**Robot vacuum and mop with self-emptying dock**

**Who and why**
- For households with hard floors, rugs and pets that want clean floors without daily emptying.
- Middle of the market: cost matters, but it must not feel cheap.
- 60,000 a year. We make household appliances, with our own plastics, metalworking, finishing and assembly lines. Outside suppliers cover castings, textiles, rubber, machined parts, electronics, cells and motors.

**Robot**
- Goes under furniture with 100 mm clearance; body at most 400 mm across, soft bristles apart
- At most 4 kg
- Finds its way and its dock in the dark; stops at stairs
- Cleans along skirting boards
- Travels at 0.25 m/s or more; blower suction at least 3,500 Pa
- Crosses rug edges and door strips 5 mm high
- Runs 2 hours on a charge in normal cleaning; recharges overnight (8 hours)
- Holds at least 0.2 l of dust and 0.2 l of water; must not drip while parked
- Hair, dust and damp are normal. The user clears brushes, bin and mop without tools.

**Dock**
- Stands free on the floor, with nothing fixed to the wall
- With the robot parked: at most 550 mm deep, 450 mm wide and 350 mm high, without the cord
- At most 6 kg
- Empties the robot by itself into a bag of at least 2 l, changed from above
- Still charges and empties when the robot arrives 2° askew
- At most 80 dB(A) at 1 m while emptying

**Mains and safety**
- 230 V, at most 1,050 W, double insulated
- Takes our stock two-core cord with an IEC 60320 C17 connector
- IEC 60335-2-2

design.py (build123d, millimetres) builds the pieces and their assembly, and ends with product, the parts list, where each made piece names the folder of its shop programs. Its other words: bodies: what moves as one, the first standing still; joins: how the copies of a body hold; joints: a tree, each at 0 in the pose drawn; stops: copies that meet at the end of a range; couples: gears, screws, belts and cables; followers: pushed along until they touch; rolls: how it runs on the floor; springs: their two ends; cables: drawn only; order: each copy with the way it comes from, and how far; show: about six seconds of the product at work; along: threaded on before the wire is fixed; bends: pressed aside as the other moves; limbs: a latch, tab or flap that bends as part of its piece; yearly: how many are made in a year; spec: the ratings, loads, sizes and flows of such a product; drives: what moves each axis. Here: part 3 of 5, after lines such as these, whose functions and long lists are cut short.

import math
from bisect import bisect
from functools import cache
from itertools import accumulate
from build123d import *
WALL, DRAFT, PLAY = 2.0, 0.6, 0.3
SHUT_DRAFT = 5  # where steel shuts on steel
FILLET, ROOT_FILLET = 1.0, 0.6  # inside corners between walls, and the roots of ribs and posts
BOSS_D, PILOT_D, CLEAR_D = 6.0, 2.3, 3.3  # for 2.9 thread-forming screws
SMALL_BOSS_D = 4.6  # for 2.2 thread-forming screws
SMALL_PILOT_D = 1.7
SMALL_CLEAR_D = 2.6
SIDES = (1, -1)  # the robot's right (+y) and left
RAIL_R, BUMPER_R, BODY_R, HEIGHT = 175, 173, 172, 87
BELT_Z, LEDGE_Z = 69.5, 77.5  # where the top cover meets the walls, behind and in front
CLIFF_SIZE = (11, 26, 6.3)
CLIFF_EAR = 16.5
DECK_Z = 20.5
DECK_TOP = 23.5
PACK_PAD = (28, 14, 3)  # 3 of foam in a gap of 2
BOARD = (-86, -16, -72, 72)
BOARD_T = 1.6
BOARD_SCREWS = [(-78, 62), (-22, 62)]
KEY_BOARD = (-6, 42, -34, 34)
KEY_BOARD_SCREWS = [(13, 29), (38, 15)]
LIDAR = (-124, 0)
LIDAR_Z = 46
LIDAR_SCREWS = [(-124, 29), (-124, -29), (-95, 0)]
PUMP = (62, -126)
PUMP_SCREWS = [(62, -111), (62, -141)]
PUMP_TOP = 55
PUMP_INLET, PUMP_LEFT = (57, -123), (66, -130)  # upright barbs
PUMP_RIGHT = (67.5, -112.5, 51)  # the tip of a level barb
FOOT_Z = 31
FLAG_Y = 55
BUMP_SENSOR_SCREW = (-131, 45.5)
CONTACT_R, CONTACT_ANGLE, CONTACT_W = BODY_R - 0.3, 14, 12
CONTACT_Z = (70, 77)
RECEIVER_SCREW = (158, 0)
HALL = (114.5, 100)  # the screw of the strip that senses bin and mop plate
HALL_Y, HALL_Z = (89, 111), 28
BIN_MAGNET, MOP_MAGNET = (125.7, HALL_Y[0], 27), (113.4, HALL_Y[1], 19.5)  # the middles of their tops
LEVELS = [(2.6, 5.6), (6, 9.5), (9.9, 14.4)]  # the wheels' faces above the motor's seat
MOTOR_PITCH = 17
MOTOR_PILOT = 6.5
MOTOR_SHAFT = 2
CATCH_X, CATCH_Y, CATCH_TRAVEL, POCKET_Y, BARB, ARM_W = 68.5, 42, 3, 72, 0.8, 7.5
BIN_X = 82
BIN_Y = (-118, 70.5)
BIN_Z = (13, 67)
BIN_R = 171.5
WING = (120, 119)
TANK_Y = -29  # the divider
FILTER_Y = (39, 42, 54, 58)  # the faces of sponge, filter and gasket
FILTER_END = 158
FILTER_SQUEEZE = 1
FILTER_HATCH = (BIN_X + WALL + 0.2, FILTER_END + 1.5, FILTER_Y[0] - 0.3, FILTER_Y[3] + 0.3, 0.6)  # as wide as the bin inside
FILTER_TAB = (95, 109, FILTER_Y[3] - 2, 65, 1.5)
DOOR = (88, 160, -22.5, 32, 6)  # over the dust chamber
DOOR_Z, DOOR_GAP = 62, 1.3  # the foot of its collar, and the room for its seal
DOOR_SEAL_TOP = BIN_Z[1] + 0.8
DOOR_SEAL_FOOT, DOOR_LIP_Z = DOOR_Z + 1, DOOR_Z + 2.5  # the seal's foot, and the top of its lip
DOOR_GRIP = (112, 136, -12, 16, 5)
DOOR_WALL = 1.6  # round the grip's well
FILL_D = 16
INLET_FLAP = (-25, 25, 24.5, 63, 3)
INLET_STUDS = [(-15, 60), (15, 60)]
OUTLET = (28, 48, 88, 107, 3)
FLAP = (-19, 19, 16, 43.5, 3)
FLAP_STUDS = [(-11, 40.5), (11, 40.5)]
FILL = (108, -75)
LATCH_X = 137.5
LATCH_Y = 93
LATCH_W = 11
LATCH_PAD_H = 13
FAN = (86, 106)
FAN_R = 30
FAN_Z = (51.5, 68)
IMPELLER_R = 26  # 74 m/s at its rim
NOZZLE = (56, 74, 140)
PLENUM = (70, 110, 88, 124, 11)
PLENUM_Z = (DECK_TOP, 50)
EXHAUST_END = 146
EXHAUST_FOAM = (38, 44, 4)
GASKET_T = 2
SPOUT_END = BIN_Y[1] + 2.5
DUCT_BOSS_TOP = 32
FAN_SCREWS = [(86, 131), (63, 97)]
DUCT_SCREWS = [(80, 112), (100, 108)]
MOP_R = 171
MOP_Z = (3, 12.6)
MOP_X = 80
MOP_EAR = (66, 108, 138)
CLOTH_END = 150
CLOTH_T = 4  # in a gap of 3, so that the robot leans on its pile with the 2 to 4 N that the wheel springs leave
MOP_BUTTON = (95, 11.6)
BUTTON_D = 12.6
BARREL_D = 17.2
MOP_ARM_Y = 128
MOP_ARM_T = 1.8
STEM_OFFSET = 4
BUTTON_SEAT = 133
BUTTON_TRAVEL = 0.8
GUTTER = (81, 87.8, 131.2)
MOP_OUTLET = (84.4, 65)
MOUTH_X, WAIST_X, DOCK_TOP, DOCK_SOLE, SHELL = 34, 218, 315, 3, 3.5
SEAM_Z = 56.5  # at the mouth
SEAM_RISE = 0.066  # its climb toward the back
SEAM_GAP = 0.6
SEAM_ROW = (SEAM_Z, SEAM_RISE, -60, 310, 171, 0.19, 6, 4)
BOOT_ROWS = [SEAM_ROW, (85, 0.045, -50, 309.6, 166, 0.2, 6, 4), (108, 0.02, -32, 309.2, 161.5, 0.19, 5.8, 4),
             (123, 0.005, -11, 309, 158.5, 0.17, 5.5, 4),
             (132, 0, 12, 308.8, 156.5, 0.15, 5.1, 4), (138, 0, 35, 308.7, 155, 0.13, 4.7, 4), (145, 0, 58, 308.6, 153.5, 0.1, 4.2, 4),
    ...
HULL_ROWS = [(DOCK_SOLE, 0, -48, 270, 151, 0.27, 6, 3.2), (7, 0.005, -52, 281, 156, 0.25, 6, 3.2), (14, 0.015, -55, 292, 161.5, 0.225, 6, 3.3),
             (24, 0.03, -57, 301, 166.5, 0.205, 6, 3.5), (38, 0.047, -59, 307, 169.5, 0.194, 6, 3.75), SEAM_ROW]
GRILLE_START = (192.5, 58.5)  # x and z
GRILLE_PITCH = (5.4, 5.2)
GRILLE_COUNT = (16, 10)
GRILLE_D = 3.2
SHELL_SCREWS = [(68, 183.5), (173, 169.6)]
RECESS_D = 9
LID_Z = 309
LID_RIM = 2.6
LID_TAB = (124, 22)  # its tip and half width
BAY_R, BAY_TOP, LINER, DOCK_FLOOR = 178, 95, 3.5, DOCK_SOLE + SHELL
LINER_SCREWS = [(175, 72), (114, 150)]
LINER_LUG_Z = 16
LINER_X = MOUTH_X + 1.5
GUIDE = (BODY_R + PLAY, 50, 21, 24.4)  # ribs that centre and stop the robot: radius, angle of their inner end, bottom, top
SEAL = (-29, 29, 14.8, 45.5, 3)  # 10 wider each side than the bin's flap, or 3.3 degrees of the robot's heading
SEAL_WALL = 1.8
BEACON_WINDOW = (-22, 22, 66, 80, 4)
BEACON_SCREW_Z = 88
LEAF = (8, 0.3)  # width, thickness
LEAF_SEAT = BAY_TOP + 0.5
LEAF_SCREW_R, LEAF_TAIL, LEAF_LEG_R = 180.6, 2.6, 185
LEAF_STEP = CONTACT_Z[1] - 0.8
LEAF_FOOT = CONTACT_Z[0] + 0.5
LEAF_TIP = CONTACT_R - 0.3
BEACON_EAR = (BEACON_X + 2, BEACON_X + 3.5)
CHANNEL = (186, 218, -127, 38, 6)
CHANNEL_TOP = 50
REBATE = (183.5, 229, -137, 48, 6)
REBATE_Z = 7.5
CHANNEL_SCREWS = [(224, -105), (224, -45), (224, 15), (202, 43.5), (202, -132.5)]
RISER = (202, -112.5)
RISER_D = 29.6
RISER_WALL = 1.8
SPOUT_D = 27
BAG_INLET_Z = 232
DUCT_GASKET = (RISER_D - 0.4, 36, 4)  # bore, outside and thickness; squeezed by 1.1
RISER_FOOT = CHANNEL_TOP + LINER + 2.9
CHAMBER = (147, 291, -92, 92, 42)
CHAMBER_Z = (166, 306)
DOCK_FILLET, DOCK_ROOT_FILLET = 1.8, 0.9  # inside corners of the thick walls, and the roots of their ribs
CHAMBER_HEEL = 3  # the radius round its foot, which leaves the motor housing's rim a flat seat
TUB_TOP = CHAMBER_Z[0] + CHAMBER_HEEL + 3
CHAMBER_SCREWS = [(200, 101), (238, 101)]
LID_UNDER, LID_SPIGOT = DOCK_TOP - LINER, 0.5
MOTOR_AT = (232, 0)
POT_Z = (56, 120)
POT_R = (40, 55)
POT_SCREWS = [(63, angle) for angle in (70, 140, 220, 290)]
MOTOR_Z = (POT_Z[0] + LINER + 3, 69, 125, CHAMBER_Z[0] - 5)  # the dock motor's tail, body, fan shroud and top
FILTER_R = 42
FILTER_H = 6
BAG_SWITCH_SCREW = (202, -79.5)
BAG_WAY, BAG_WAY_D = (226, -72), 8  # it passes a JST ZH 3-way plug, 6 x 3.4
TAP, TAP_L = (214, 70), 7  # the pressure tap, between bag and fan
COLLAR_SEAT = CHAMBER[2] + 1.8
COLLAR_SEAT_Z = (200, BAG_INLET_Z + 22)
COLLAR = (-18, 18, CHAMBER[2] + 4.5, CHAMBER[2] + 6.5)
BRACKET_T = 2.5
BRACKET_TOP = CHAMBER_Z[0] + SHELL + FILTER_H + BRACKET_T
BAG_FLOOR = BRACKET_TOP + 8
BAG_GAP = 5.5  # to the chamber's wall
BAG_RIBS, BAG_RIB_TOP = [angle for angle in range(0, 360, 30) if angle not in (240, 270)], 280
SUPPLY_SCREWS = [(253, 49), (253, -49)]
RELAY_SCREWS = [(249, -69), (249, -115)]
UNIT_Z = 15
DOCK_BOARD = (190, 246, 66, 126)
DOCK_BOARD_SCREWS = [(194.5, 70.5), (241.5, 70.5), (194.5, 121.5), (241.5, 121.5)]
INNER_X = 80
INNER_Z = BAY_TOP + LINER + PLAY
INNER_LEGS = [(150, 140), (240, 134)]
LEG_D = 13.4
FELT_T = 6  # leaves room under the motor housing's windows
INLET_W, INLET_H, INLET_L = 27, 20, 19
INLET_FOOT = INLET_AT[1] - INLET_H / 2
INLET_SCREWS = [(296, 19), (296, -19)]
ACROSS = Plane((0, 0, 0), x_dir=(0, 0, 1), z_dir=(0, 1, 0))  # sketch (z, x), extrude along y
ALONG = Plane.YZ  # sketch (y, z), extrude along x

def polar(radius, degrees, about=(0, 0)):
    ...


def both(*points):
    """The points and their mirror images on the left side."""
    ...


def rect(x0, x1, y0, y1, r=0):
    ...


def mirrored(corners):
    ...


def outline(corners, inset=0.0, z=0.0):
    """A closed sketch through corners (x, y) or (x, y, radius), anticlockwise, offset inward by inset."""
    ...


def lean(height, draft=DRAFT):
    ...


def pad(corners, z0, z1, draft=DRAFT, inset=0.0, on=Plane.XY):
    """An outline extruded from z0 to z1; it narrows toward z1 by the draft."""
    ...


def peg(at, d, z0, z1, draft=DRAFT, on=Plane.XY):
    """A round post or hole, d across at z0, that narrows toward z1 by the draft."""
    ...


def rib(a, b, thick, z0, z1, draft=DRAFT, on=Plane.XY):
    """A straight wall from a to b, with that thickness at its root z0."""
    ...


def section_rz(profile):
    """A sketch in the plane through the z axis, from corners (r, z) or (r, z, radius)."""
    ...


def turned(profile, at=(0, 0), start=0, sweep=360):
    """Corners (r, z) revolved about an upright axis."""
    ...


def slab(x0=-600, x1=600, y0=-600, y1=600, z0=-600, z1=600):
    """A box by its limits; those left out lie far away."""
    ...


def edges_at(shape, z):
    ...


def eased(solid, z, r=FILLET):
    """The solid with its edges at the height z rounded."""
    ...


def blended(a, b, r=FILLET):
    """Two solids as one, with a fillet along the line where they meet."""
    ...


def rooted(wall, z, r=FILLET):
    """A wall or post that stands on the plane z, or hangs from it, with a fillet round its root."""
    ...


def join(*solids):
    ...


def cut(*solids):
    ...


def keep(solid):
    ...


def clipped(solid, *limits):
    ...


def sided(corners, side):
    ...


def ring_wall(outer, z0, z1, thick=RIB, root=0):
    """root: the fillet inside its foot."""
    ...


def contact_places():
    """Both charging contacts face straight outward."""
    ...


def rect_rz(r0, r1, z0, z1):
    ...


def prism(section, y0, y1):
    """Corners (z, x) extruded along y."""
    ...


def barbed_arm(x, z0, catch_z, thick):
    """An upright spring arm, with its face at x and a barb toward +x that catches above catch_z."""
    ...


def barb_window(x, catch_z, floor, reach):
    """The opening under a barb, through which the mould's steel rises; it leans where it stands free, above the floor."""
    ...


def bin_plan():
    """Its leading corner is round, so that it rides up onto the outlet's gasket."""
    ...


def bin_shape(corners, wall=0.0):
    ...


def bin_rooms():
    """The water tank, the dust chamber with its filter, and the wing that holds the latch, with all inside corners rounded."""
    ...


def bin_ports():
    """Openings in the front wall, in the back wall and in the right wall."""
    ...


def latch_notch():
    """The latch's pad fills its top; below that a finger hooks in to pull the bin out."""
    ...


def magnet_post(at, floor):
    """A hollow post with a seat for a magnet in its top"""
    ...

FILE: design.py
def make_bin():
    with BuildPart() as box:
        join(bin_shape(bin_plan()))
        cut(*bin_rooms())
        cut(*[port for wall in bin_ports() for port in wall], latch_notch())
        join(magnet_post(BIN_MAGNET, BIN_Z[0] + WALL))
    return box.part


def make_bin_lid():
    """Its ledges ride on the chassis' guides; a tongue in the wing latches on two lugs of the top cover, and dips when its pad is pushed in."""
    z0, z1 = BIN_Z[1], BIN_Z[1] + WALL
    with BuildPart() as lid:
        join(pad(bin_plan(), z0, z1, 0), pad(rect(BIN_X, WING[0] - 2, BIN_Y[0] - 3, BIN_Y[1] + 3), z0, z1, 0))
        keep(peg((0, 0), 2 * BIN_R, z0, z1, 0))
        join(rib((BIN_X + 6, BIN_Y[0] + 3), (BIN_X + 32, BIN_Y[0] + 3), 1.6, z0, z0 - 2, 0),
             rib((BIN_X + 3, BIN_Y[0] + 6), (BIN_X + 3, TANK_Y - 5), 1.6, z0, z0 - 2, 0),
             rib((BIN_X + 6, TANK_Y - 2), (BIN_X + 76, TANK_Y - 2), 1.6, z0, z0 - 2, 0),
             rooted(pad(rect(*DOOR), z0, DOOR_Z, inset=-1.7), z0),
             prism([(z1, LATCH_X - 5), (BELT_Z + BARB, LATCH_X - 0.8), (BELT_Z + BARB, LATCH_X), (z1, LATCH_X)], LATCH_Y - 4, LATCH_Y + 4),
             pad(rect(130, 160, LATCH_Y - LATCH_W / 2, LATCH_Y + LATCH_W / 2), z0, z0 - LATCH_PAD_H) & ring_wall(BIN_R, z0, z0 - LATCH_PAD_H, WALL),
             *[peg(polar(BIN_R - 1.6, angle), 3, z1, BELT_Z - 0.05, 30) for angle in (-36, 27, 39)])  # studs that steady it under the top cover's rim
        cut(pad(rect(*FILTER_HATCH), z0, z1, 0), peg(FILL, FILL_D, z0, z1, 0), peg(FILL, FILL_D + 4.4, z1 - 0.8, z1, 0),
            pad(rect(*DOOR), z1, DOOR_Z), pad(rect(*DOOR), z1 - 1, z1, 0, -1.5),
            pad(rect(*FILTER_TAB[:3], FILTER_TAB[3] + 4, 2), z1 - 1, z1, 0, -PLAY),
            *[slab(WING[0] + 3, 200, LATCH_Y + side * LATCH_W / 2, LATCH_Y + side * (LATCH_W / 2 + 1.4)) for side in SIDES])
    return lid.part


def make_bin_door():
    """Opens the dust chamber to be tipped out and rinsed. Its seal holds it in the lid's collar, the suction draws it onto its rebate,
    and it is pinched out by the fin in its well"""
    z0, z1, floor, mid = BIN_Z[1], BIN_Z[1] + WALL, DOOR_Z - 1, sum(DOOR_GRIP[2:4]) / 2
    with BuildPart() as door:
        join(pad(rect(*DOOR), z1 - 1, z1, 0, -1.3), pad(rect(*DOOR), z1 - 1, DOOR_Z + 0.5, inset=DOOR_GAP),
             pad(rect(*DOOR), DOOR_SEAL_FOOT, DOOR_Z + 0.5, 0, DOOR_GAP - 0.4))
        cut(eased(pad(rect(*DOOR), DOOR_Z, z0, inset=DOOR_GAP + 1.5), z0))
        join(rooted(eased(pad(rect(*DOOR_GRIP), z0, floor - DOOR_WALL, 3, -DOOR_WALL), floor - DOOR_WALL, FILLET + DOOR_WALL), z0))
        wells = pad(rect(*DOOR_GRIP), z1, floor, 3).cut(rib((DOOR_GRIP[0] - 0.5, mid), (DOOR_GRIP[1] + 0.5, mid), 1.8, floor - 0.5, z1)).solids()
        cut(*[well.fillet(FILLET, well.edges().filter_by_position(Axis.Y, mid - 1, mid + 1) + edges_at(well, floor) - edges_at(well, z1))
              for well in wells])
    return door.part


def make_door_seal():
    """Stretched into the groove of the door's spigot. The lip at its foot leads in, bends in the collar, and is pressed on by the suction"""
    top, knee, foot = DOOR_SEAL_TOP, DOOR_LIP_Z - 0.3, DOOR_SEAL_FOOT
    with BuildPart() as seal:
        join(pad(rect(*DOOR), DOOR_LIP_Z, knee, 0, -0.2), pad(rect(*DOOR), knee, foot, 38, -0.2))
        cut(pad(rect(*DOOR), DOOR_LIP_Z, foot, 48, 0.2))
        join(pad(rect(*DOOR), top, foot, 0, DOOR_GAP - 0.55))
        cut(pad(rect(*DOOR), top, foot, 0, DOOR_GAP + 0.15))
    return seal.part


def bin_front(z):
    """The x of the front wall's inner face, which leans with its draft."""
    return BIN_X + WALL + lean(BIN_Z[1] - z)


def make_inlet_flap():
    """Hangs inside the inlet on two barbed studs. Some 20 Pa swing it in, and it falls shut when the air stops"""
    z0, z1, face = INLET_FLAP[2] - 1, INLET_FLAP[3] + 1, bin_front(INLET_STUDS[0][1]) - WALL
    sheet = prism([(z0, bin_front(z0) + 0.03), (z0, bin_front(z0) + 0.83), (z1, bin_front(z1) + 0.83), (z1, bin_front(z1) + 0.03)], -50, 50)
    with BuildPart() as flap:
        join(sheet & pad(rect(*INLET_FLAP), BIN_X, BIN_X + 6, 0, on=ALONG),
             *[tool for at in INLET_STUDS
               for tool in (peg(at, 3.3, face + WALL + 0.4, face - 0.4, 0, ALONG), peg(at, 4.2, face - 0.1, face - 2.3, 22, ALONG))])
    return flap.part


def make_filter_cover():
    """It peels out by its tab."""
    z0, z1 = BIN_Z[1], BIN_Z[1] + WALL
    with BuildPart() as cover:
        join(pad(rect(*FILTER_HATCH), z0, z1, 0, -0.25), pad(rect(*FILTER_TAB), z1 - 1, z1, 0))
    return cover.part


def make_fill_plug():
    """A bead holds it under the lid; the hole in its stem lets air in as the pump draws."""
    r, z0, z1 = FILL_D / 2, BIN_Z[1], BIN_Z[1] + WALL
    with BuildPart() as plug:
        revolve(section_rz([(0.65, z0 - 3), (r - 0.6, z0 - 3), (r + 0.7, z0 - 1), (r + 0.7, z0 - 0.5), (r + 0.3, z0), (r + 0.3, z1 - 0.8),
                            (r + 2, z1 - 0.8), (r + 2, z1 + 0.2), (r - 1.6, z1 + 0.2), (r - 1.8, z0 - 1.2),
                            (1.9, z0 - 1.2), (1.8, z1 + 0.2), (0.65, z1 + 0.2)]), Axis.Z)
    return plug.part


def bin_back(grow):
    """A solid whose skin stands so far off the bin's back wall."""
    return peg((0, 0), 2 * (BIN_R + grow), BIN_Z[1], 0)


def make_emptying_flap():
    """Hangs on two barbed studs, and springs shut when the dock stops sucking."""
    with BuildPart() as flap:
        join((pad(rect(*FLAP), BIN_R - 6, BIN_R + 4, 0, on=ALONG) & bin_back(1.25)).cut(bin_back(0.05)),
             *[tool for at in FLAP_STUDS for tool in (peg(at, 3.3, BIN_R - 3, BIN_R, 0, ALONG), peg(at, 4.2, BIN_R - 2.8, BIN_R - 5, 22, ALONG))])
    return flap.part


def make_filter_sponge():
    with BuildPart() as sponge:
        with BuildSketch():
            RectangleRounded(FILTER_END - BIN_X - 3, BIN_Z[1] - BIN_Z[0] - WALL, 1)
        extrude(amount=FILTER_Y[1] - FILTER_Y[0])
    return sponge.part

def make_filter_gasket():
    """Stuck on the filter's clean face; its rim is squeezed against the bin's walls, floor and cover."""
    wide, high = FILTER_END - BIN_X - 0.9 + 2 * FILTER_SQUEEZE, BIN_Z[1] - BIN_Z[0] - WALL + 2 * FILTER_SQUEEZE
    with BuildPart() as gasket:
        with BuildSketch():
            RectangleRounded(wide, high, FILLET + FILTER_SQUEEZE)
            RectangleRounded(wide - 9, high - 9, 3, mode=Mode.SUBTRACT)
        extrude(amount=FILTER_Y[3] - FILTER_Y[2])
    return gasket.part


def duct_room():
    return eased(pad(rect(*PLENUM), PLENUM_Z[1], PLENUM_Z[0] + WALL, inset=WALL), PLENUM_Z[0] + WALL)


def duct_spout():
    return pad(rect(*OUTLET), SPOUT_END, PLENUM[2] + 12, on=ACROSS)


def make_fan_duct():
    z0, z1 = PLENUM_Z
    walls = [eased(pad(rect(*PLENUM), z1, z0), z0, FILLET + WALL), pad(rect(OUTLET[2] - 2.4, OUTLET[3] + 2.4, SPOUT_END, PLENUM[2] + 12), z1, OUTLET[0] - WALL)]
    with BuildPart() as duct:
        join(*walls, peg(FAN, 2 * FAN_R, z1, z1 - WALL, 0))
        join(*[rooted(wall, z1 - WALL) & peg(FAN, 2 * FAN_R, z1, z1 - 2 * WALL, 0) for wall in walls])
        cut(duct_room(), duct_spout())
        join(*[rooted(peg(at, BOSS_D, z0 + 1, DUCT_BOSS_TOP), z0 + WALL, ROOT_FILLET) for at in DUCT_SCREWS],
             *[peg(at, 5.6, z1, FAN_Z[0], 0) for at in FAN_SCREWS])  # the collars set the gasket's squeeze
        cut(*[peg(at, PILOT_D, z0, DUCT_BOSS_TOP - 1.4) for at in DUCT_SCREWS], *[peg(at, CLEAR_D, FAN_Z[0], z1 - WALL, 0) for at in FAN_SCREWS])
    return duct.part


def make_fan_gasket():
    with BuildPart() as gasket:
        with BuildSketch():
            Circle(FAN_R + 0.5)
            Circle(15.5, mode=Mode.SUBTRACT)
            with Locations(*[(x - FAN[0], y - FAN[1]) for x, y in FAN_SCREWS]):
                Circle(3, mode=Mode.SUBTRACT)
        extrude(amount=GASKET_T)
    return gasket.part


def make_outlet_gasket():
    high, wide = OUTLET[1] - OUTLET[0], OUTLET[3] - OUTLET[2]
    with BuildPart() as gasket:
        with BuildSketch():
            RectangleRounded(wide + 8.8, high + 8.8, 6)
            RectangleRounded(wide, high, OUTLET[4], mode=Mode.SUBTRACT)
        extrude(amount=4)
    return gasket.part


def nozzle_section():
    return rect(*FAN_Z, *NOZZLE[:2], 2)


def make_exhaust_duct():
    with BuildPart() as duct:
        join(pad(nozzle_section(), NOZZLE[2] - 5, EXHAUST_END, 0, -1.2, ACROSS))
        cut(pad(nozzle_section(), NOZZLE[2] - 5, NOZZLE[2], 0, 0.25, ACROSS), pad(nozzle_section(), NOZZLE[2], EXHAUST_END, 0, 0.6, ACROSS))
    return duct.part


def make_exhaust_foam():
    """Lines the flank where the exhaust meets it."""
    with BuildPart() as foam:
        with BuildSketch():
            RectangleRounded(EXHAUST_FOAM[1], EXHAUST_FOAM[0], 1.5)
        extrude(amount=EXHAUST_FOAM[2])
    return foam.part


def make_battery_pad():
    with BuildPart() as cushion:
        with BuildSketch():
            RectangleRounded(*PACK_PAD[:2], 3)
        extrude(amount=PACK_PAD[2])
    return cushion.part


def mop_plan(end=200):
    x, y0, y1 = MOP_EAR
    right = [(end, 160), (MOP_X, 160), (MOP_X, y1), (x, y1, 4), (x, y0, 4), (MOP_X, y0)]
    return right + mirrored(right)


def mop_bores(side):
    """The button's bore lies a little high, since the button tilts with its arm; the bore's floor is the button's stop."""
    x, z = MOP_BUTTON
    return [peg((z + 0.35, x), BUTTON_D + 1.8, side * 160, side * BUTTON_SEAT, on=ACROSS),
            peg((z + STEM_OFFSET, x), 4.4, side * 160, side * (MOP_ARM_Y + 3), 0, ACROSS),
            peg((z + STEM_OFFSET, x), 3, side * 160, side * (MOP_ARM_Y - 1), 0, ACROSS)]


def mop_hook_place(side):
    return Pos(MOP_BUTTON[0], 0) * Rot(0, 0, 90 * side)


def mop_windows():
    return [mop_hook_place(side) * barb_window(MOP_ARM_Y + WALL - 0.05, DECK_TOP + 0.15, DECK_Z - 2.5, BARB + 0.45) for side in SIDES]


def mop_gap():
    """The rim is low where the bin slides over it."""
    return pad(rect(0, 200, -WING[1] - 3, WING[1] + 3), MOP_Z[1], DECK_Z + 1, -SHUT_DRAFT)


def make_mop_plate():
    """Clips up into the deck on two spring arms, which the side buttons press inward. Each nozzle has its own half of the gutter, and its outlet."""
    (z0, rim), x, cheek, gutter = MOP_Z, MOP_BUTTON[0], DECK_Z - 0.1, rect(*GUTTER[:2], -GUTTER[2], GUTTER[2])
    body = turned([(0, z0), (MOP_R - 2.5, z0), (MOP_R - 0.2, z0 + 3), (MOP_R, cheek), (0, cheek)])
    with BuildPart() as plate:
        join(body & pad(rect(MOP_X, 200, -200, 200), z0, DECK_Z))
        cut(turned([(0, z0 + WALL), (MOP_R - 3.6, z0 + WALL), (MOP_R - 2.3, z0 + 4), (MOP_R - WALL, DECK_Z), (0, DECK_Z)]), mop_gap())
        join(pad(mop_plan(), z0, z0 + WALL, 0) & body,
             *[rib((GUTTER[1], y), (math.sqrt((MOP_R - 1.6) ** 2 - y * y), y), 1.3, z0 + 1, rim) for y in (-80, -30, 30, 80)],
             pad(gutter, z0 + 1, rim - 4, inset=-0.7).cut(pad(gutter, rim - 4, z0 + 1, inset=0.6)),
             rib((GUTTER[0], 0), (GUTTER[1], 0), 1.3, z0 + 1, rim - 4), magnet_post(MOP_MAGNET, z0 + WALL))
        for side in SIDES:
            hood = [(z0 + 1, x - BARREL_D / 2 - 0.2), (cheek, x - BARREL_D / 2, 8.4), (cheek, x + BARREL_D / 2, 8.4),
                    (z0 + 1, x + BARREL_D / 2 + 0.2)]
            join(pad(hood, side * (MOP_ARM_Y + 3.6), side * 160, 0, on=ACROSS)
                 & turned([(0, z0), (MOP_R - 3, z0), (MOP_R - 1, z0 + 3), (MOP_R - 1, cheek), (0, cheek)]),
                 mop_hook_place(side) * barbed_arm(MOP_ARM_Y + WALL - 0.05, z0 + WALL, DECK_TOP + 0.15, MOP_ARM_T))
        join(pad([(z0 + 0.5, MOP_R - 12), (0.4, MOP_R - 9.5, 1.5), (0.4, MOP_R - 6, 1.5), (z0 + 0.5, MOP_R - 3.5)][::-1], -1.6, 1.6, 0, on=ACROSS))
        cut(*mop_bores(1), *mop_bores(-1), *mop_windows(), *[peg(at, 2, 0, z0 + WALL, 0) for at in both(MOP_OUTLET)])
    return plate.part


def mop_button(side):
    """Built along z from the spring arm. Its face slants with the robot's flank; its stem lies at the top, where it has the longest lever on the arm."""
    x, rim, stem = MOP_BUTTON[0], BUTTON_SEAT + BUTTON_TRAVEL - MOP_ARM_Y - WALL, (0, -side * STEM_OFFSET)
    flank = math.sqrt(MOP_R ** 2 - x * x)
    face = lambda less: Pos(0, 0, flank - MOP_ARM_Y - WALL - less) * Rot(0, math.degrees(math.atan(x / flank)), 0) * slab(z0=0)
    with BuildPart() as button:
        join(peg((0, 0), BUTTON_D, rim, 20).cut(face(0)))
        cut(peg((0, 0), BUTTON_D - 2.6, rim, 20).cut(face(1.7)))
        join(peg(stem, 3.6, -0.1, 20, -DRAFT).cut(face(1)), peg(stem, 2.9, -0.1, -MOP_ARM_T - 0.1, 0))
    return button.part


def make_right_mop_button():
    return mop_button(1)


def make_left_mop_button():
    return mop_button(-1)


def make_mop_cloth():
    with BuildPart() as cloth:
        join(pad(mop_plan(CLOTH_END), 0, CLOTH_T, 0) & peg((0, 0), 2 * MOP_R - 3, 0, CLOTH_T, 0))
    return cloth.part


def circuit_board(limits, holes, d):
    with BuildPart() as board:
        with BuildSketch():
            add(Face(outline(rect(*limits, 3))))
            with Locations(*holes):
                Circle(d / 2, mode=Mode.SUBTRACT)
        extrude(amount=BOARD_T)
    return board.part


def make_main_board():
    return circuit_board(BOARD, both(*BOARD_SCREWS), 2.7)


def make_key_board():
    return circuit_board(KEY_BOARD, both(*KEY_BOARD_SCREWS), 2.7)


def make_dock_board():
    return circuit_board(DOCK_BOARD, DOCK_BOARD_SCREWS, 3.2)


# ================================================================ dock
def ring(row, count=56):
    """Points at even steps round one section of the dock's skin."""
    z, climb, front, back, half, flare, n_front, n_back = row
    fine = []
    for k in range(721):
        c, s = polar(1, 180 + k / 2)
        n, length = (n_back, back - WAIST_X) if c > 0 else (n_front, WAIST_X - front)
        r = (abs(c) ** n + abs(s) ** n) ** (-1 / n)
        x = WAIST_X + length * r * c
        fine.append((x, half * r * s * (1 + flare * (WAIST_X - x) / 200), z + climb * (x - MOUTH_X)))
    run = [0, *accumulate(math.dist(a, b) for a, b in zip(fine, fine[1:]))]
    spots = [(bisect(run, s := run[-1] * k / count) - 1, s) for k in range(count)]
    return [Vector(*fine[i]) + (Vector(*fine[i + 1]) - Vector(*fine[i])) * ((s - run[i]) / (run[i + 1] - run[i])) for i, s in spots]


def faired(rows, count):
    """Rows on curves that pass through the given ones and never overshoot them. They crowd toward both ends, which keeps the loft fair."""
    steps = [math.hypot(b[0] - a[0], max(abs(v - u) for u, v in zip(a[2:5], b[2:5]))) for a, b in zip(rows, rows[1:])]
    rates = [[(v - u) / h for u, v in zip(a, b)] for a, b, h in zip(rows, rows[1:], steps)]
    slopes = [rates[0], *([2 * p * q / (p + q) if p * q > 0 else 0 for p, q in zip(a, b)] for a, b in zip(rates, rates[1:])), rates[-1]]
    out = []
    for i in range(count):
        s, k = sum(steps) * (i / (count - 1) - 0.1 * math.sin(math.tau * i / (count - 1))), 0
        while k < len(steps) - 1 and s > steps[k]:
            s, k = s - steps[k], k + 1
        t, h = s / steps[k], steps[k]
        out.append([(1 + 2 * t) * (1 - t) ** 2 * a + t * (1 - t) ** 2 * h * p + t * t * (3 - 2 * t) * b + t * t * (t - 1) * h * q
                    for a, b, p, q in zip(rows[k], rows[k + 1], slopes[k], slopes[k + 1])])
    return out


def loop(points):
    return Wire([Edge.make_spline(points, periodic=True, parameters=list(range(len(points) + 1)))])


@cache
def skin(which, wall=0.0):
    """The dock's "boot" above the seam or "hull" below it, with the toe that the mouth cuts off. With wall: the room inside, which runs past both ends."""
    rows = faired(BOOT_ROWS, 22) if which == "boot" else faired(HULL_ROWS, 5)
    rings = [ring(row) for row in rows]
    if not wall:
        return Solid.make_loft([loop(points) for points in rings])
    inner = []
    for k, points in enumerate(rings):
        below, above, moved = rings[max(k - 1, 0)], rings[min(k + 1, len(rings) - 1)], []
        for i, p in enumerate(points):
            up = (above[i] - below[i]).normalized()
            q = p - (points[(i + 1) % len(points)] - points[i - 1]).cross(up).normalized() * wall
            if k in (0, len(rings) - 1):
                level = rows[k][0] + (1.5 if k else -1.5) + rows[k][1] * (q.X - MOUTH_X)
                q += up * ((level - q.Z) / (up.Z - rows[k][1] * up.X))
            moved.append(q)
        inner.append(loop(moved))
    return Solid.make_loft(inner)


def seam_z(x):
    return SEAM_Z + SEAM_RISE * (x - MOUTH_X)


def below_seam(lift=0.0):
    return Pos(MOUTH_X, 0, SEAM_Z + lift) * Rot(0, -math.degrees(math.atan(SEAM_RISE)), 0) * slab(z1=0)


def top_shape(inset0, z0, inset1, z1):
    """The outline of the tower's top, drawn in by an inset at two heights."""
    _, _, front, back, half, _, *fullness = BOOT_ROWS[-1]
    return Solid.make_loft([loop(ring((z, 0, front + less, back - less, half - less, 0, *fullness))) for less, z in ((inset0, z0), (inset1, z1))],
                           ruled=True)


def boot_fittings():
    """Screw bosses that hang from the upper shell, each tied to the wall by a rib."""
    tools = []
    for x, y in SHELL_SCREWS:
        foot = seam_z(x) - 1.5
        stem = peg((x, y), BOSS_D, foot, foot + 70, -DRAFT).fuse(rib((x, y), (x, y + 15), 1.5, foot + 4, foot + 69, -DRAFT)) & skin("boot", SHELL / 2)
        tools.append(stem.fuse(peg((x, y), BOSS_D, foot, foot + 6, -DRAFT)).cut(peg((x, y), PILOT_D, foot, foot + 26)))
    return tools + [tool.mirror(Plane.XZ) for tool in tools]


def top_recess():
    return [eased(top_shape(LID_RIM + 0.3, LID_Z, LID_RIM, DOCK_TOP + 1), LID_Z),
            pad(rect(120, 140, -LID_TAB[1] - 0.5, LID_TAB[1] + 0.5), DOCK_TOP - 3, DOCK_TOP + 1, -5),
            pad(rect(*CHAMBER), CHAMBER_Z[1], LID_Z + 1, 0), *[peg(at, CLEAR_D, CHAMBER_Z[1], LID_Z + 1, 0) for at in both(*CHAMBER_SCREWS)]]


def boot_outside():
    """Two rests at the back bridge the seam's shadow gap."""
    return skin("boot").cut(slab(x1=MOUTH_X)).cut(below_seam(SEAM_GAP).cut(*[slab(x0=SEAM_ROW[3] - 10, y0=side * 24, y1=side * 36)
        for side in SIDES]))


def boot_room():
    return eased(skin("boot", SHELL).cut(slab(z0=CHAMBER_Z[1])), CHAMBER_Z[1], DOCK_FILLET)


def make_dock_upper_shell():
    with BuildPart() as shell:
        join(boot_outside())
        cut(boot_room())
        cut(*top_recess())
        join(*boot_fittings())
    return shell.part


def grille_spots():
    """The holes' z and x. Rows follow the seam; the last two columns are shorter."""
    columns, rows = GRILLE_COUNT
    return [(GRILLE_START[1] + (SEAM_RISE * c * GRILLE_PITCH[0] - r * GRILLE_PITCH[1]), GRILLE_START[0] + c * GRILLE_PITCH[0])
            for c in range(columns) for r in range(min(rows, columns + rows - 3 - c))]


def grille_pin(at, tip, d=GRILLE_D + 0.1):
    return peg(at, d, 180, tip, 0.1, ACROSS)


def hull_room():
    return eased(skin("hull", SHELL).cut(slab(z1=DOCK_FLOOR)), DOCK_FLOOR, DOCK_FILLET)


def hull_posts():
    return [(at, LINER_LUG_Z) for at in both(*LINER_SCREWS, *INNER_LEGS)] + [(at, UNIT_Z) for at in SUPPLY_SCREWS + RELAY_SCREWS + DOCK_BOARD_SCREWS]


def hull_pockets():
    """What is cored from below: the screw recesses, the debris channel and its cover's rebate."""
    return [*[peg(at, RECESS_D + 0.8, 0, seam_z(at[0]) - 4, 1.4) for at in both(*SHELL_SCREWS)], pad(rect(*REBATE), DOCK_SOLE - 1, REBATE_Z, 2),
            eased(pad(rect(*CHANNEL), REBATE_Z, CHANNEL_TOP), CHANNEL_TOP),
            *[peg(at, PILOT_D, REBATE_Z, REBATE_Z + 8.5) for at in CHANNEL_SCREWS]]


def seal_hole(x0, x1):
    return pad(rect(*SEAL), x0, x1, 0, on=ALONG)


def channel_outside(less=0.0):
    return pad(rect(*CHANNEL), REBATE_Z + 1, CHANNEL_TOP + LINER, inset=less - LINER)


def hull_fittings():
    """All that stands on the lower shell's floor."""
    roof = CHANNEL_TOP + LINER
    towers = [peg(at, RECESS_D + 4.6, DOCK_SOLE, seam_z(at[0]) - 0.3, 1.4) & skin("hull", SHELL / 2) for at in both(*SHELL_SCREWS)]
    towers += [peg(at, BOSS_D + 0.8, DOCK_FLOOR, INLET_FOOT) & skin("hull", SHELL / 2) for at in INLET_SCREWS]
    return [*towers, pad(rect(*REBATE), DOCK_FLOOR - 1, REBATE_Z + LINER, 2, -2.2), channel_outside(),
            rooted(channel_outside(), REBATE_Z + LINER), peg(RISER, DUCT_GASKET[0], roof, roof + 10),
            *[peg(at, BOSS_D, REBATE_Z + 1, REBATE_Z + 10) for at in CHANNEL_SCREWS],
            *[peg(at, BOSS_D + 0.2, DOCK_FLOOR - 1, top) for at, top in hull_posts()]]


def hull_holes():
    """What is cored from above."""
    back = SEAM_ROW[3]
    return [*[peg(at, PILOT_D, top, DOCK_FLOOR) for at, top in hull_posts()], peg(RISER, RISER_D - 3.6, CHANNEL_TOP + 15, CHANNEL_TOP),
            *[tool for at in both(*SHELL_SCREWS)
              for tool in (peg(at, BOSS_D + 1.2, seam_z(at[0]) - 1.5, seam_z(at[0]), 0),
                           peg(at, CLEAR_D + 0.3, seam_z(at[0]) - 4, seam_z(at[0]) - 1, 0))],
            *[peg(at, PILOT_D, INLET_FOOT, INLET_FOOT - 20) for at in INLET_SCREWS],
            pad(rect(back - 9, back + 5, -INLET_W / 2 - 0.1, INLET_W / 2 + 0.1), INLET_FOOT, seam_z(back) + 2, -DRAFT)]


def hull_bay():
    return peg((0, 0), 2 * (BAY_R + LINER + PLAY), 0, DOCK_FLOOR + 12, 0)


def lower_shell(grille=()):
    with BuildPart() as shell:
        join(skin("hull").cut(slab(x1=MOUTH_X), slab(y1=0)))
        cut(hull_room())
        if grille:
            cut(*[grille_pin(at, 100) for at in grille])
        mirror(about=Plane.XZ)
        join(*hull_fittings())
        cut(hull_bay(), *hull_pockets(), *hull_holes(), seal_hole(BAY_R, CHANNEL[0] + 3))
    return shell.part


def make_dock_lower_shell():
    return lower_shell(grille_spots())


def bay(wall=0.0):
    return peg((0, 0), 2 * (BAY_R + wall), -10, 200, 0) & pad(rect(-250, 250, DOCK_SOLE if wall else -5, BAY_TOP + wall),
        LINER_X - (0 if wall else 5), 200, on=ALONG)


def liner_holes():
    """For the port's seal, the beacon and the two contacts."""
    wide, leaf_y = LEAF[0] / 2 + 1.7, polar(BAY_R + LINER / 2, CONTACT_ANGLE)[1]
    return [pad(rect(*SEAL), BAY_R + 5, BAY_R - 8, -3, -SEAL_WALL + 0.35, ALONG), pad(rect(*BEACON_WINDOW), BAY_R - 6, BAY_R + 4, 3, on=ALONG),
            *[pad(rect(y - wide, y + wide, CONTACT_Z[0] - 2, CONTACT_Z[1] + 2.5), BAY_R + 4, BAY_R - 10, -3, on=ALONG) for y in (leaf_y, -leaf_y)]]


def leaf_seats():
    """For each contact leaf, a pocket in the top edge of the bay's wall and its screw's pilot hole."""
    pocket = slab(LEAF_SCREW_R - LEAF_TAIL - PLAY, LEAF_LEG_R + 1, -LEAF[0] / 2 - 0.15, LEAF[0] / 2 + 0.15, LEAF_SEAT)
    return [place * tool for place in contact_places() for tool in (pocket, peg((LEAF_SCREW_R, 0), SMALL_PILOT_D, LEAF_SEAT, LEAF_SEAT - 7.2))]


def bay_guides():
    """Two ribs at the height of the robot's deck. Their ramps steer it to the middle, and it stops against them 0.5 past its place."""
    r, angle, z0, z1 = GUIDE
    ramp = [(LINER_X, polar(BAY_R, math.degrees(math.acos(LINER_X / BAY_R)))[1] + 0.5), polar(r, 68), (BAY_R, 0), (BAY_R, 2 * BAY_R),
            (LINER_X, 2 * BAY_R)]
    fin = pad(rect(polar(r, angle)[1], 2 * BAY_R, z0, z1), polar(BAY_R + 5, angle)[0] + 5, LINER_X, on=ALONG)
    guide = clipped(fin, turned(rect_rz(r, BAY_R + 1, z0, z1)), pad(ramp, z0, z1, 0))
    return [guide, guide.mirror(Plane.XZ)]


def make_bay_liner():
    """The bay's wall and ceiling, with the fascia that closes the mouth."""
    spans = {"boot": (seam_z(LINER_X), DOCK_TOP), "hull": (DOCK_FLOOR + PLAY, seam_z(LINER_X))}
    slices = [(skin(which, SHELL + 0.6) & slab(LINER_X, LINER_X + LINER, z0=z0, z1=z1)).faces().filter_by(Plane.YZ).sort_by(Axis.X)
              for which, (z0, z1) in spans.items()]
    fascia = [Solid.extrude(ends[0], (LINER, 0, 0)) & Solid.extrude(ends[-1], (-LINER, 0, 0)) for ends in slices]
    root, room = blended(bay(LINER), slab(x1=LINER_X + LINER), DOCK_FILLET), bay()
    with BuildPart() as liner:
        join(bay(LINER), *fascia, *[root & Solid.extrude(ends[-1], (DOCK_FILLET, 0, 0)) for ends in slices])
        join(*[pad(rect(x - 24, x + 4, y - 5, y + 5), LINER_LUG_Z, LINER_LUG_Z + LINER, 0) for x, y in both(*LINER_SCREWS)],
             peg((0, BEACON_SCREW_Z), SMALL_BOSS_D + 0.4, BAY_R - 8, BEACON_EAR[0], on=ALONG),
             *[place * peg((LEAF_SCREW_R, 0), 6.6, LEAF_SEAT, LEAF_SEAT - 8.5, 6) for place in contact_places()])
        cut(room.fillet(DOCK_FILLET, room.faces().sort_by(Axis.Z)[-1].edges() - room.edges().filter_by(GeomType.LINE)))
        cut(*liner_holes(), *leaf_seats(), peg((0, BEACON_SCREW_Z), SMALL_PILOT_D, BEACON_EAR[0], BAY_R + 1.2, on=ALONG),
            *[pad(rect(x - CLEAR_D / 2, x + 10, y - CLEAR_D / 2, y + CLEAR_D / 2, 1.6), LINER_LUG_Z, LINER_LUG_Z + LINER, 0)
              for x, y in both(*LINER_SCREWS)])
        join(*bay_guides())
    return liner.part


def make_beacon_window():
    """Glued in from behind by its flange."""
    back, shell = BAY_R + LINER, lambda r0, r1: turned(rect_rz(r0, r1, 0, BAY_TOP), start=-30, sweep=60)
    with BuildPart() as window:
        join(pad(rect(*BEACON_WINDOW), BAY_R + 4, BAY_R - 6, 1, 0.7, ALONG) & shell(BAY_R, back + 0.5),
             pad(rect(*BEACON_WINDOW), BAY_R + 6, BAY_R - 6, 0, -2.5, ALONG) & shell(back + 0.03, back + 1.3))
        cut(pad(rect(*BEACON_WINDOW), BAY_R + 6, BAY_R - 6, 1, 2.4, ALONG) & shell(BAY_R + WALL, back + 5))
    return window.part


def make_port_seal():
    """Its flange is squeezed between liner and channel; its thin lip is drawn into the bin, which curls it."""
    behind = BAY_R + LINER
    with BuildPart() as seal:
        join(pad(rect(*SEAL), BIN_R - 6, behind + 0.8, 0, -SEAL_WALL, ALONG),
             pad(rect(*SEAL), BAY_R, CHANNEL[0], 0, -SEAL_WALL - 1.6, ALONG).cut(peg((0, 0), 2 * behind, 0, BAY_TOP, 0), channel_outside(0.35)))
        cut(seal_hole(BIN_R - 6, CHANNEL[0] + 1), pad(rect(*SEAL), BIN_R + 3.5, BIN_R - 4, -10, on=ALONG), bin_back(-0.8))
    return seal.part


def make_contact_leaf():
    """The robot's contact bends it back by 3, with 1.3 N: 0.3 as drawn, and the rest by the lean that it is made with.
    With the robot hard against the bay's ribs it bears half of its yield stress."""
    (w, t), tail, leg = LEAF, LEAF_SCREW_R - LEAF_TAIL, LEAF_LEG_R
    with BuildPart() as leaf:
        join(pad([(LEAF_SEAT, tail), (LEAF_SEAT + t, tail), (LEAF_SEAT + t, leg + t, 3 * t), (LEAF_STEP - t, leg + t, 3 * t),
                  (LEAF_STEP - t, LEAF_TIP + t, 2 * t), (LEAF_FOOT, LEAF_TIP + t), (LEAF_FOOT, LEAF_TIP), (LEAF_STEP, LEAF_TIP, 3 * t),
                  (LEAF_STEP, leg, 2 * t), (LEAF_SEAT, leg, 2 * t)], -w / 2, w / 2, 0, on=ACROSS))
        cut(peg((LEAF_SCREW_R, 0), SMALL_CLEAR_D, LEAF_SEAT - 1, LEAF_SEAT + 1, 0))
    return leaf.part


def make_channel_cover():
    with BuildPart() as cover:
        join(pad(rect(*REBATE), REBATE_Z, REBATE_Z - WALL, 0, 0.5), pad(rect(*CHANNEL), REBATE_Z, REBATE_Z + 1.5, 0, PLAY))
        cut(pad(rect(*CHANNEL), REBATE_Z, REBATE_Z + 1.5, 0, PLAY + 1.2), *[peg(at, CLEAR_D, 0, REBATE_Z, 0) for at in CHANNEL_SCREWS])
    return cover.part


def riser_bores():
    top = BAG_INLET_Z + SPOUT_D / 2 - 0.6
    return (eased(peg(RISER, RISER_D, RISER_FOOT, top, 0.55), top, RISER_WALL / 2),
            peg((BAG_INLET_Z, RISER[0]), SPOUT_D - 2 * RISER_WALL, CHAMBER[2] + 2, RISER[1], on=ACROSS))


def make_riser():
    (x, y), top = RISER, BAG_INLET_Z + SPOUT_D / 2 + 1.4
    with BuildPart() as riser:
        join(blended(peg(RISER, RISER_D + 2 * RISER_WALL, RISER_FOOT, top + 0.2, 0.55),
                     peg((BAG_INLET_Z, RISER[0]), SPOUT_D - 0.1, RISER[1], CHAMBER[2] + 1, 0, ACROSS), RISER_WALL / 2))
        cut(*riser_bores(), prism([(top - 0.4, x - 20), (top, x), (top - 0.4, x + 20), (top + 5, x)], y - 20, y + 20))
    return riser.part


def make_duct_gasket():
    """One lies under the riser, and one between the chamber's inlet and the bag's collar."""
    with BuildPart() as gasket:
        with BuildSketch():
            Circle(DUCT_GASKET[1] / 2)
            Circle(DUCT_GASKET[0] / 2, mode=Mode.SUBTRACT)
        extrude(amount=DUCT_GASKET[2])
    return gasket.part


def pot_screws():
    return [polar(*at, MOTOR_AT) for at in POT_SCREWS]


def chamber_room():
    return eased(pad(rect(*CHAMBER), CHAMBER_Z[1], CHAMBER_Z[0] + SHELL, 1), CHAMBER_Z[0] + SHELL, DOCK_FILLET)


def chamber_inlet():
    return peg((BAG_INLET_Z, RISER[0]), SPOUT_D, CHAMBER[2] - 12, CHAMBER[2] + 4, 0, ACROSS)


def filter_hooks():
    return [Pos(*MOTOR_AT) * Rot(0, 0, angle) for angle in (90, 270)]


def chamber_windows():
    """They open into the sealed space over the motor's cup."""
    return [place * barb_window(-FILTER_R, BRACKET_TOP + 0.05, CHAMBER_Z[0] + SHELL, BARB + 0.5) for place in filter_hooks()]


def collar_guides():
    """A seat for the gasket and two hooked rails; the bag's collar slides down behind them."""
    (x, _), z0, z1, lip = RISER, CHAMBER_Z[0] + SHELL - 1, COLLAR_SEAT_Z[1], COLLAR[3] + 1
    seat = pad(rect(x + COLLAR[0] - 1.5, x + COLLAR[1] + 1.5, CHAMBER[2] - 1, COLLAR_SEAT), *COLLAR_SEAT_Z, 0.3)
    rails = [rib((x + side * (COLLAR[1] + 1.6), CHAMBER[2] - 0.2), (x + side * (COLLAR[1] + 1.6), lip + 1.3), 2.6, z0, z1, 0.5)
             & pad(rect(*CHAMBER), *CHAMBER_Z[::-1], 1, -SHELL / 2) for side in SIDES]
    return [seat, *rails] + [rib((x + side * (COLLAR[1] - 3), lip), (x + side * (COLLAR[1] + 2.9), lip), 2.6, z0, z1, 0.5) for side in SIDES]


def bag_plan():
    x0, x1, _, y1, r = CHAMBER
    return rect(x0 + BAG_GAP, x1 - BAG_GAP, COLLAR[3] + 3, y1 - BAG_GAP, r - BAG_GAP)


def bag_ribs():
    """They hold the bag off the floor, the filter and the walls, so that the air leaves through all of its fleece."""
    room, wall = pad(bag_plan(), BAG_FLOOR, CHAMBER_Z[1], -DRAFT, -0.1), pad(rect(*CHAMBER), *CHAMBER_Z[::-1], 1, -SHELL / 2)
    floor = CHAMBER_Z[0] + SHELL
    ribs = [rib(polar(FILTER_R + 7, angle, MOTOR_AT), polar(140, angle, MOTOR_AT), 3, floor - 1, BAG_RIB_TOP, 0.5) for angle in BAG_RIBS]
    return [(rooted(blade, floor, DOCK_ROOT_FILLET) & wall).cut(room) for blade in ribs]


def make_bag_chamber():
    (z0, z1), floor = CHAMBER_Z, CHAMBER_Z[0] + SHELL
    grid = [polar(10.4 * k, 360 * n / count, MOTOR_AT) for k, count in enumerate((1, 6, 12)) for n in range(count)]  # over the fan, too fine for a finger
    with BuildPart() as chamber:
        join(eased(pad(rect(*CHAMBER), z1, z0, 1, -SHELL), z0, CHAMBER_HEEL),
             *[tool for x, y in both(*CHAMBER_SCREWS)
               for tool in (peg((x, y), BOSS_D + 0.3, z1, z1 - 10), rib((x, y * 0.93), (x, y), 2, z1, z1 - 10))])
        cut(chamber_room())
        seat = turned([(FILTER_R + 0.1, floor - 1), (FILTER_R + 2.1, floor - 1), (FILTER_R + 1.9, BRACKET_TOP), (FILTER_R + 0.3, BRACKET_TOP)],
                      MOTOR_AT)
        join(seat.cut(*[place * pad(rect(-FILTER_R - 5, -FILTER_R + 5, -ARM_W + 1.5, ARM_W - 1.5), floor, BAG_FLOOR, -DRAFT)
                        for place in filter_hooks()]),
             *[place * barbed_arm(-FILTER_R, floor, BRACKET_TOP + 0.05, 1.2) for place in filter_hooks()],
             *[peg(at, BOSS_D, floor - 1, BRACKET_TOP - 1) for at in pot_screws()],
             peg(BAG_SWITCH_SCREW, SMALL_BOSS_D, floor - 1, floor + 4), *collar_guides(), *bag_ribs(), peg(TAP, 3.6, z0, z0 - TAP_L, 1.5))
        cut(chamber_inlet(), *chamber_windows(), *[peg(at, PILOT_D, z1, z1 - 8.5) for at in both(*CHAMBER_SCREWS)],
            *[peg(at, PILOT_D, z0, BRACKET_TOP - 2.4) for at in pot_screws()],
            *[peg(at, 8, floor, z0) for at in grid], peg(BAG_SWITCH_SCREW, SMALL_PILOT_D, floor + 4, z0 + 1),
            peg(BAG_WAY, BAG_WAY_D, floor, z0, 0), peg(TAP, 1.4, floor, z0 - TAP_L, 0))
    return chamber.part


def silencer_room():
    """The tub round the motor; its rim takes the bag chamber's foot."""
    room = pad(rect(*CHAMBER), TUB_TOP, INNER_Z + SHELL, inset=-SHELL + lean(CHAMBER_Z[1] - TUB_TOP, 1) - PLAY)
    return eased(room, INNER_Z + SHELL, DOCK_FILLET)


def make_inner_frame():
    """Stands on four legs and parts the exhaust space from the hood. The motor blows into its tub and out through the slots."""
    top, legs = INNER_Z + SHELL, both(*INNER_LEGS)
    plan = (skin("boot", SHELL + 0.6) & slab(x0=INNER_X, z0=top, z1=top + 10)).faces().filter_by(Plane.XY).sort_by(Axis.Z)[0]
    with BuildPart() as frame:
        join(Solid.extrude(plan, (0, 0, -SHELL)), rooted(pad(rect(*CHAMBER), top, TUB_TOP, inset=-SHELL - 0.9), top, DOCK_FILLET),
             *[rooted(peg(at, LEG_D, top, LINER_LUG_Z), INNER_Z, DOCK_FILLET) for at in legs])
        join(*[pad([(top - 1, INNER_X + 3), (top + 6, INNER_X + 3), (top + 40, CHAMBER[0] - 2), (top - 1, CHAMBER[0] - 2)], y - 3, y + 3, 0, on=ACROSS)
               & rooted(rib((0, y), (200, y), 2.2, top - 1, top + 41), top, DOCK_ROOT_FILLET) for y in (-45, -15, 15, 45)])
        cut(silencer_room(), peg(MOTOR_AT, 2 * (POT_R[0] + LINER) + 0.6, top, INNER_Z),
            peg(RISER, RISER_D + 2 * RISER_WALL + 0.6, INNER_Z, TUB_TOP + 1, -DRAFT),
            *[peg(at, LEG_D - 4.4, top, LINER_LUG_Z + 2.5) for at in legs], *[peg(at, CLEAR_D, LINER_LUG_Z, top, 0) for at in legs],
            *[peg(at, 12, top, INNER_Z) for at in both(SHELL_SCREWS[1])],
            *[pad(sided(rect(x - 4, x + 4, 50, 78, 3), side), top, INNER_Z) for x in range(190, 260, 12) for side in SIDES])
    return frame.part


def make_silencer_felt():
    """Lines the tub's floor, and leaves its slots open."""
    with BuildPart() as felt:
        with BuildSketch():
            add(Face(outline(rect(*CHAMBER), DOCK_FILLET - 0.5)))
            with Locations(MOTOR_AT):
                Circle(POT_R[0] + LINER + 0.3, mode=Mode.SUBTRACT)
            with Locations(*both((220, 67))):
                RectangleRounded(70, 22, 3, mode=Mode.SUBTRACT)
        extrude(amount=FELT_T)
    return felt.part


def make_fan_filter():
    with BuildPart() as foam:
        Cylinder(FILTER_R - PLAY, FILTER_H, align=(Align.CENTER, Align.CENTER, Align.MIN))
    return foam.part


def make_filter_bracket():
    with BuildPart() as bracket:
        with BuildSketch():
            Circle(FILTER_R - 0.1)
            with PolarLocations(27, 8):
                Circle(8.8, mode=Mode.SUBTRACT)
            Circle(15, mode=Mode.SUBTRACT)
        extrude(amount=BRACKET_T)
        chamfer(bracket.faces().sort_by(Axis.Z)[0].outer_wire().edges(), 0.6)
        join(*[rib(polar(16, angle + 22.5), polar(FILTER_R - 3, angle + 22.5), 1.6, BRACKET_T, BRACKET_T + BAG_FLOOR - BRACKET_TOP)
               for angle in range(0, 360, 45)])  # they carry the bag
    return bracket.part


def pot_room():
    (z0, step), (r0, r1), top = POT_Z, POT_R, CHAMBER_Z[0]
    return turned([(0, z0 + LINER), (r0 - 0.7, z0 + LINER, DOCK_FILLET), (r0, step - 6), (r1 - 0.5, step + 2, DOCK_FILLET), (r1, top), (0, top)])


def pot_outside():
    (z0, step), (r0, r1), top, heel = POT_Z, POT_R, CHAMBER_Z[0], DOCK_FILLET + LINER
    return turned([(0, z0), (r0 + LINER - 0.7, z0, heel), (r0 + LINER, step - 7.6, DOCK_FILLET), (r1 + LINER - 0.5, step + 0.4, heel),
                   (r1 + LINER, top), (0, top)])


def pot_windows():
    return [peg(polar(sum(POT_R) / 2 + 0.8, a), 8.6, POT_Z[1] + 4, POT_Z[1] - 9, 0) for a in range(0, 360, 18)]


def make_motor_housing():
    z0, top = POT_Z[0], CHAMBER_Z[0]
    neck = rooted(pot_outside(), top - LINER, DOCK_FILLET)
    with BuildPart() as pot:
        join(pot_outside(), *[peg(polar(*at), 14, top, top - LINER, 0) for at in POT_SCREWS])
        join(*[neck & peg(polar(*at), 14, top, top - 2 * LINER, 0) for at in POT_SCREWS])
        cut(pot_room(), *[peg(polar(*at), CLEAR_D, top, top - LINER, 0) for at in POT_SCREWS],
            *[peg(polar(30, a), 13, z0, z0 + LINER, 0) for a in range(0, 360, 90)], *pot_windows())  # the motor's plug passes the floor's holes
        join(turned([(18.9, z0 + 1), (20.8, z0 + 1), (20.7, z0 + 10), (19, z0 + 10)]))
    return pot.part

def make_lower_motor_cup():
    z0 = POT_Z[0] + LINER
    with BuildPart() as cup:
        revolve(section_rz([(5, z0), (19, z0), (19, MOTOR_Z[1]), (14.6, MOTOR_Z[1]), (14.6, MOTOR_Z[0]), (5, MOTOR_Z[0])]), Axis.Z)
    return cup.part


def make_upper_motor_cup():
    top = CHAMBER_Z[0]
    with BuildPart() as cup:
        revolve(section_rz([(26, MOTOR_Z[3]), (50.9, MOTOR_Z[3]), (50.9, MOTOR_Z[3] - 8), (POT_R[1] - 0.1, MOTOR_Z[3] - 8), (POT_R[1], top - 2),
                            (32, top - 2), (31, top + 1), (26, top + 1)]), Axis.Z)
    return cup.part


def make_dock_lid():
    with BuildPart() as lid:
        join(top_shape(LID_RIM + 0.7, LID_Z + 1.5, LID_RIM + 0.5, DOCK_TOP),
             pad(rect(LID_TAB[0], 140, -LID_TAB[1], LID_TAB[1], 3), DOCK_TOP - 2.7, DOCK_TOP, 0))
        cut(top_shape(LID_RIM + 2.5, LID_Z, LID_RIM + 2.7, LID_UNDER))
        join(pad(rect(*CHAMBER), LID_UNDER + 1, CHAMBER_Z[1],
                 inset=LID_SPIGOT).cut(pad(rect(*CHAMBER), CHAMBER_Z[1], LID_UNDER + 1, inset=LID_SPIGOT + 1.6)))
    return lid.part


def make_lid_liner():
    """Closes the lid's hollow, so that it bears the suction."""
    with BuildPart() as liner:
        join(pad(rect(*CHAMBER), CHAMBER_Z[1], CHAMBER_Z[1] + LINER, inset=LID_SPIGOT + 1.6),
             *[rib((x, -70), (x, 70), 2, CHAMBER_Z[1] + LINER, LID_UNDER) for x in range(CHAMBER[0] + 24, CHAMBER[1], 24)[:5]])
    return liner.part


def make_lid_seal():
    with BuildPart() as seal:
        join(pad(rect(*CHAMBER), LID_Z - 0.4, LID_UNDER, 0, -4))
        cut(pad(rect(*CHAMBER), LID_Z - 1, LID_UNDER, 0, LID_SPIGOT + 0.5))
    return seal.part


# ================================================================ bought units, by their outsides
def can_motor(d, length, encoder=False):
    with BuildPart() as motor:
        join(eased(peg((0, 0), d, 0, -length, 0), 0), peg((0, 0), MOTOR_PILOT, 0, 1.5, 0),
             *[slab(-1, 1, y - 0.2, y + 0.2, -length - 3, -length) for y in (9, -9)])
        if encoder:
            join(peg((0, 0), d - 0.4, -length - 2, -length - 3.6, 0), slab(7, 11, -5, 5, -length - 8, -length - 3))
        cut(peg((0, 0), MOTOR_SHAFT + 0.06, 2, -60, 0), peg((0, 0), d - 7, -6, -length + 2, 0),
            *[peg(at, 3, 0, -4, 0) for at in both((0, MOTOR_PITCH / 2))])
    return motor.part


def can_rotor(d, length, encoder=False):
    with BuildPart() as rotor:
        join(peg((0, 0), MOTOR_SHAFT, LEVELS[0][1] + 1, -length - (6 if encoder else 0), 0), peg((0, 0), d - 7.8, -6.2, -length + 6, 0),
             peg((0, 0), 6, -length + 6, -length + 2.2, 0))
        if encoder:
            join(peg((0, 0), 12, -length - 4.4, -length - 7, 0))
    return rotor.part


def eared(body, screws, z, d=CLEAR_D, thick=2.0):
    """A unit with a flat ear at each screw; the ears' undersides lie at z."""
    centre = body.bounding_box().center()
    with BuildPart() as unit:
        join(body, *[tool for at in screws for tool in (peg(at, d + 3, z, z + thick, 0), rib((centre.X, centre.Y), at, d + 3, z, z + thick, 0))])
        cut(*[peg(at, d, z - 1, z + thick + 1, 0) for at in screws])
    return unit.part


def make_fan():
    z0, z1 = FAN_Z
    with BuildPart() as fan:
        join(peg(FAN, 2 * FAN_R, z0, z1, 0), pad(nozzle_section(), FAN[1], NOZZLE[2], 0, on=ACROSS), peg(FAN, 36, z1, z1 + 5, 0),
             peg(FAN, 44, z1 + 5, z1 + 6.6, 0), slab(FAN[0] - 19, FAN[0] - 14, FAN[1] - 6, FAN[1] + 6, z1 + 6, z1 + 10))
        cut(peg(FAN, 2 * IMPELLER_R + 4, z0 + 6, z1 - 1.5, 0), peg(FAN, 28, z0, z1 - 2, 0), peg(FAN, 3.06, z0, z1 + 5, 0),
            pad(rect(z0 + 6, z1 - 1.5, NOZZLE[0] + 1.5, NOZZLE[1] - 1.5), FAN[1], NOZZLE[2], 0, on=ACROSS),
            *[peg(at, 3, z0, z0 + 5.5, 0) for at in FAN_SCREWS])
    return fan.part


def impeller(r, z0, z1, shaft_d, shaft_z):
    with BuildPart() as wheel:
        join(peg((0, 0), 2 * r, z1, z1 + math.copysign(1, z0 - z1), 0), peg((0, 0), shaft_d, (z0 + z1) / 2, shaft_z, 0),
             *[rib(polar(r / 2, a), polar(r - 0.5, a + 40), 0.8, z0, z1, 0) for a in range(0, 360, 40)])
    return wheel.part


def make_lidar():
    return eared(peg(LIDAR, 48, LIDAR_Z, LIDAR_Z + 12, 0).cut(peg(LIDAR, 8.06, LIDAR_Z + 2, HEIGHT, 0)), LIDAR_SCREWS, LIDAR_Z)


def make_lidar_head():
    with BuildPart() as head:
        join(peg((0, 0), 42, LIDAR_Z + 12.4, LIDAR_Z + 27, 0), peg((0, 0), 8, LIDAR_Z + 2.1, LIDAR_Z + 13, 0))
        cut(*[peg((y, LIDAR_Z + 19.5), 9, -22, -16, 0, ALONG) for y in (6, -6)])
    return head.part


def make_cliff_sensor():
    w, l, h = CLIFF_SIZE
    body = pad(rect(-w / 2, w / 2, -l / 2, l / 2, 1), 0, -h,
               0).cut(*[slab(-w / 2 + 1.2, w / 2 - 1.2, side * 0.6, side * (l / 2 - 1.2), -h, -h + 3) for side in SIDES])
    lenses = [peg((0, side * 4), 5, -h + 3, -h + 1.2, 20) for side in SIDES]
    return eared(body.fuse(*lenses), [(0, CLIFF_EAR)], -1.5, SMALL_CLEAR_D, 1.5)


def make_receiver():
    """Two eyes with a wall between them: each sees one side of the robot's centre line."""
    eyes = [peg((side * 4, sum(CONTACT_Z) / 2), 5, BODY_R, BODY_R - 5, 0, ALONG) for side in SIDES]
    return eared(slab(163, BODY_R - 1, -8, 8, *CONTACT_Z).cut(*eyes), [RECEIVER_SCREW], CONTACT_Z[1] - 2, SMALL_CLEAR_D)


def make_hall_strip():
    x = HALL[0]
    with BuildPart() as strip:
        join(slab(x - 3, x + 3, HALL_Y[0] - 3, HALL_Y[1] + 3, HALL_Z, HALL_Z + BOARD_T),
             *[slab(x - 2, x + 2, y - 2, y + 2, DECK_TOP + 0.3, HALL_Z) for y in HALL_Y])
        cut(peg(HALL, SMALL_CLEAR_D, HALL_Z, HALL_Z + BOARD_T, 0))
    return strip.part


def make_pump():
    """Its rollers pinch both tubes shut when it stands, so the tank cannot siphon."""
    x, y, z = PUMP_RIGHT
    barbs = [*[peg(at, 3.5, PUMP_TOP, PUMP_TOP + 5, 0) for at in (PUMP_INLET, PUMP_LEFT)], peg((z, x), 3.5, PUMP[1], y, 0, ACROSS)]
    return eared(peg(PUMP, 20, FOOT_Z, PUMP_TOP, 0).fuse(*barbs), PUMP_SCREWS, FOOT_Z)


def make_grommet():
    """Moulded onto the bag switch's lead; it shuts the hole that the plug has passed."""
    r = BAG_WAY_D / 2
    with BuildPart() as grommet:
        revolve(section_rz([(1.1, -2), (r - 0.4, -2), (r + 0.7, -0.3), (r + 0.7, 0), (r + 0.3, 0), (r + 0.3, SHELL), (r + 1.5, SHELL),
                            (r + 1.5, SHELL + 1.2), (1.1, SHELL + 1.2)]), Axis.Z)
    return grommet.part


def make_bump_sensor(side):
    x, y = BUMP_SENSOR_SCREW[0], side * FLAG_Y
    return eared(slab(x - 1.5, x + 4, y - 3.3, y + 3.3, DECK_TOP + 1, FOOT_Z + 2.5), [(x, side * BUMP_SENSOR_SCREW[1])], FOOT_Z,
                 SMALL_CLEAR_D).cut(slab(y0=y - 1.5, y1=y + 1.5, z1=FOOT_Z + 0.5))
